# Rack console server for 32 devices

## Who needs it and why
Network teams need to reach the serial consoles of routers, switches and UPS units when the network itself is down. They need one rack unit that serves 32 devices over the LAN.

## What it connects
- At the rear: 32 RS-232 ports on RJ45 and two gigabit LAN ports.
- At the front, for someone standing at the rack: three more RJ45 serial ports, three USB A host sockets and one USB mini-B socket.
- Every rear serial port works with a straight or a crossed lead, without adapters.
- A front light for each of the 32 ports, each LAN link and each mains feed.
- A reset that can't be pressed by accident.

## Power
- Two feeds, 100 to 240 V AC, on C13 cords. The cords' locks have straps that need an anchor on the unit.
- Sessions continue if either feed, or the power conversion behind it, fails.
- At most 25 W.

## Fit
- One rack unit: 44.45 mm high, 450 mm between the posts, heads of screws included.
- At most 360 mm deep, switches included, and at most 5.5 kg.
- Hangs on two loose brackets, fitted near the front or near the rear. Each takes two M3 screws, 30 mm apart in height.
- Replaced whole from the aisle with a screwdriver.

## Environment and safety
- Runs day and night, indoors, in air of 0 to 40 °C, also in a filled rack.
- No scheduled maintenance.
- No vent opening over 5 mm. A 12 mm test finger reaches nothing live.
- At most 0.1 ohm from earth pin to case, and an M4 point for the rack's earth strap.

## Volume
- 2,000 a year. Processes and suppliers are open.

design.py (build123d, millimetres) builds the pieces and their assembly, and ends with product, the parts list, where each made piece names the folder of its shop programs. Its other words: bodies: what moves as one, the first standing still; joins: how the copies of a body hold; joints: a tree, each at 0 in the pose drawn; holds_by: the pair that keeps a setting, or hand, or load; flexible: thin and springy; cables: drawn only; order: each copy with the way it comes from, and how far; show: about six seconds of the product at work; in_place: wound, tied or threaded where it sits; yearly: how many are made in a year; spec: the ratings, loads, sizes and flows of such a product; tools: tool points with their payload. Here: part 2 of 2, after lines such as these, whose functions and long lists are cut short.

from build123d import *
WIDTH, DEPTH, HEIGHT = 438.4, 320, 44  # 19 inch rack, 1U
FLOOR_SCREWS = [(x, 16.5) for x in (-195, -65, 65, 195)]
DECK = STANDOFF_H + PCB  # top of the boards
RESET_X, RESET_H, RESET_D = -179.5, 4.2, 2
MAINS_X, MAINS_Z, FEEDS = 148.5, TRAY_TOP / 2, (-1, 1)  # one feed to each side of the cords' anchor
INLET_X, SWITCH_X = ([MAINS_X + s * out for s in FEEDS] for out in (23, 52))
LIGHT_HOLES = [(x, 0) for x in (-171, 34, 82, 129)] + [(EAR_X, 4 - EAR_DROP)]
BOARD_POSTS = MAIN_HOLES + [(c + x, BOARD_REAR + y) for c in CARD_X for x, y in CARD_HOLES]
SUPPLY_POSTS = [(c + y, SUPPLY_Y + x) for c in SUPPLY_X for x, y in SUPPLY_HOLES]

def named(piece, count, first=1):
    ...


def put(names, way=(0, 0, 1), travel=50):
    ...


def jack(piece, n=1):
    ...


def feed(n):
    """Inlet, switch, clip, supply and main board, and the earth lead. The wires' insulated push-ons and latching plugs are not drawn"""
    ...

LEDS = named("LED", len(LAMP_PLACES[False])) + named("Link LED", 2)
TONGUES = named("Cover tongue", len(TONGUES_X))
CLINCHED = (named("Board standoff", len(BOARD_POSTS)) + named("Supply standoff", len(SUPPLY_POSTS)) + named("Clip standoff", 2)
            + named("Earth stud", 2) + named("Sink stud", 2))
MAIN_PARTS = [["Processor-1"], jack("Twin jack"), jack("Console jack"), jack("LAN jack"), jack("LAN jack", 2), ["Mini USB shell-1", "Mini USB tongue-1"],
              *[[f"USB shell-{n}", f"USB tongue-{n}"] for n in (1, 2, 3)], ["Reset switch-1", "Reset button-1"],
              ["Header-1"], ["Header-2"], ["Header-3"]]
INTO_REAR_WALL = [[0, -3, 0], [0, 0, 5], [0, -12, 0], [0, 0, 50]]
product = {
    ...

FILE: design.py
    "joins": [
        ["Front frame-1", "Front panel-1", "weld"], *[[tongue, "Cover-1", "weld"] for tongue in TONGUES],  # spot welds
        # Standoffs and studs are self-clinching; their heads, which sink into the sheet and lock there, are not drawn
        *[[post, "Tray-1", "press"] for post in CLINCHED],
        *[[post, "Front frame-1", "press"] for post in named("Light standoff", len(LIGHT_HOLES))],
        *[[part, "Tray-1", "snap"] for part in named("Inlet", 2) + named("Switch housing", 2)],
        *[[film, "Tray-1", "glue"] for film in named("Insulator", 2)],  # self-adhesive
        *[[part, "Main board-1", "solder"] for parts in MAIN_PARTS for part in parts if "body" not in part and "button" not in part],
        *[[part, f"Serial card-{n}", "solder"] for n in (1, 2) for part in jack("Serial jack", n)[1:] + [f"Header-{n + 3}"]],
        *[[part, "Light board-1", "solder"] for part in LEDS + ["Header-6"]],
        *[[f"Ribbon socket-{n}", f"Header-{n}", "press"] for n in range(1, 7)],  # plugged in and held by their sprung contacts
        *[[ribbon, f"Ribbon socket-{n + k}", "crimp"] for n, ribbon in enumerate(named("Card ribbon", 2) + ["Light ribbon-1"], 1) for k in (0, 3)],
        ["Thermal pad-1", "Heat sink-1", "glue"],
    ],
    "joints": [
        *[{"name": f"power {n}", "type": "hinge", "on": "case", "moves": f"rocker {n}", "at": [x, DEPTH + 1, MAINS_Z], "axis": [1, 0, 0],
           "range": [0, 20], "holds_by": [f"Switch housing-{n}", f"Switch rocker-{n}"]} for n, x in enumerate(SWITCH_X, 1)],
        {"name": "reset", "type": "slide", "on": "case", "moves": "button", "at": [RESET_X, 3, DECK + RESET_H], "axis": [0, 1, 0], "range": [0, 0.25]},
    ],
    "cables": feed(0) + feed(1),
    "order": [
        {"group": "front", "steps": [
            {"put": ["Front frame-1"]}, put(named("Light standoff", len(LIGHT_HOLES)), (0, -1, 0), 10), put(["Front panel-1"], (0, -1, 0), 30),
            {"group": "lights", "steps": [{"put": ["Light board-1"]}, put(LEDS, (0, -1, 0), 10), put(["Header-6"], (0, 1, 0), 10)]},
            put(["@lights"], (0, 1, 0), 40), put(named("Light screw", len(LIGHT_HOLES)) + ["Ribbon socket-6"], (0, 1, 0), 40)]},
        {"group": "main", "steps": [{"put": ["Main board-1"]}, *[put(parts, travel=10) for parts in MAIN_PARTS]]},
        {"group": "sink", "steps": [{"put": ["Heat sink-1"]}, put(["Thermal pad-1"], (0, 0, -1), 15)]},
        {"group": "lid", "steps": [{"put": ["Cover-1"]}, put(TONGUES, (0, 0, -1))]},
        *[{"group": f"card {n}", "steps": [{"put": [f"Serial card-{n}"]}, put(jack("Serial jack", n), travel=10), put([f"Header-{n + 3}"], travel=10)]} for n in (1, 2)],
        {"put": ["Tray-1"]},
        put(CLINCHED, (0, 0, -1), 25),
        put(named("Inlet", 2), (0, 1, 0)),
        *[put([f"Switch housing-{n}", f"Switch rocker-{n}"], (0, 1, 0)) for n in (1, 2)],
        *[put(named(piece, 2)) for piece in ("Toothed washer", "Earth lug", "Earth nut", "Insulator")],
        *[put([f"Supply {part}-{n}" for part in ("board", "windings", "capacitors", "terminals")]) for n in (1, 2)],
        put(named("Supply screw", len(SUPPLY_POSTS))),
        *[put(named(piece, 2)) for piece in ("Wire clip", "Clip washer", "Clip screw")],
        *[{"put": [group], "path": INTO_REAR_WALL} for group in ("@card 1", "@card 2", "@main")],
        put(named("Board screw", len(BOARD_POSTS))),
        put(["@sink"]), put(named("Toothed washer", 2, 3)), put(named("Sink nut", 2)),
        put(["@front"], (0, -1, 0)),
        put(named("Floor screw", len(FLOOR_SCREWS)), (0, 0, -1), 10),
        # Each ribbon comes with both sockets crimped on, and bends as they are plugged in
        put(named("Ribbon socket", 5)),
        {"put": named("Card ribbon", 2) + ["Light ribbon-1"], "in_place": "threaded"},
        {"put": ["@lid"], "path": [[0, 15, 0], [0, 0, 50]]},
        put(named("Top screw", 3), travel=10), put(named("Side screw", 3), (1, 0, 0), 10), put(named("Side screw", 3, 4), (-1, 0, 0), 10),
        put(["Toothed washer-5"], (0, 1, 0), 10), put(["Bonding screw-1"], (0, 1, 0), 15),
    ],
    "show": [{"move": {"power 1": 20}, "seconds": 1}, {"move": {"power 2": 20}, "seconds": 1}, {"light": True, "seconds": 3},
             {"move": {"reset": 0.25}, "seconds": 0.5}, {"move": {"reset": 0}, "seconds": 0.5}],
    "spec": {"size": [WIDTH, 327.7, HEIGHT], "grams": 4800, "volts": 230, "watts": 22,  # it takes 100 to 240 V
             "mates": [["Console jack body-1", "RJ45 jack"], ["Serial jack body-1", "RJ45 jack"], ["Inlet-1", "C14"]],
             "swap": {"pull": [0, -1, 0], "grip": "Front panel-1", "tools": True},  # swapped whole; rack brackets and their screws come loose in the box
             # No fan: a slow draught at the side vents takes 2 W and the walls pass the rest to the air; the rise is the inside's in a filled rack
             "air": {"in": [-1, 0, 0], "watts": 22, "rise": 35, "m_s": 0.1}},
}
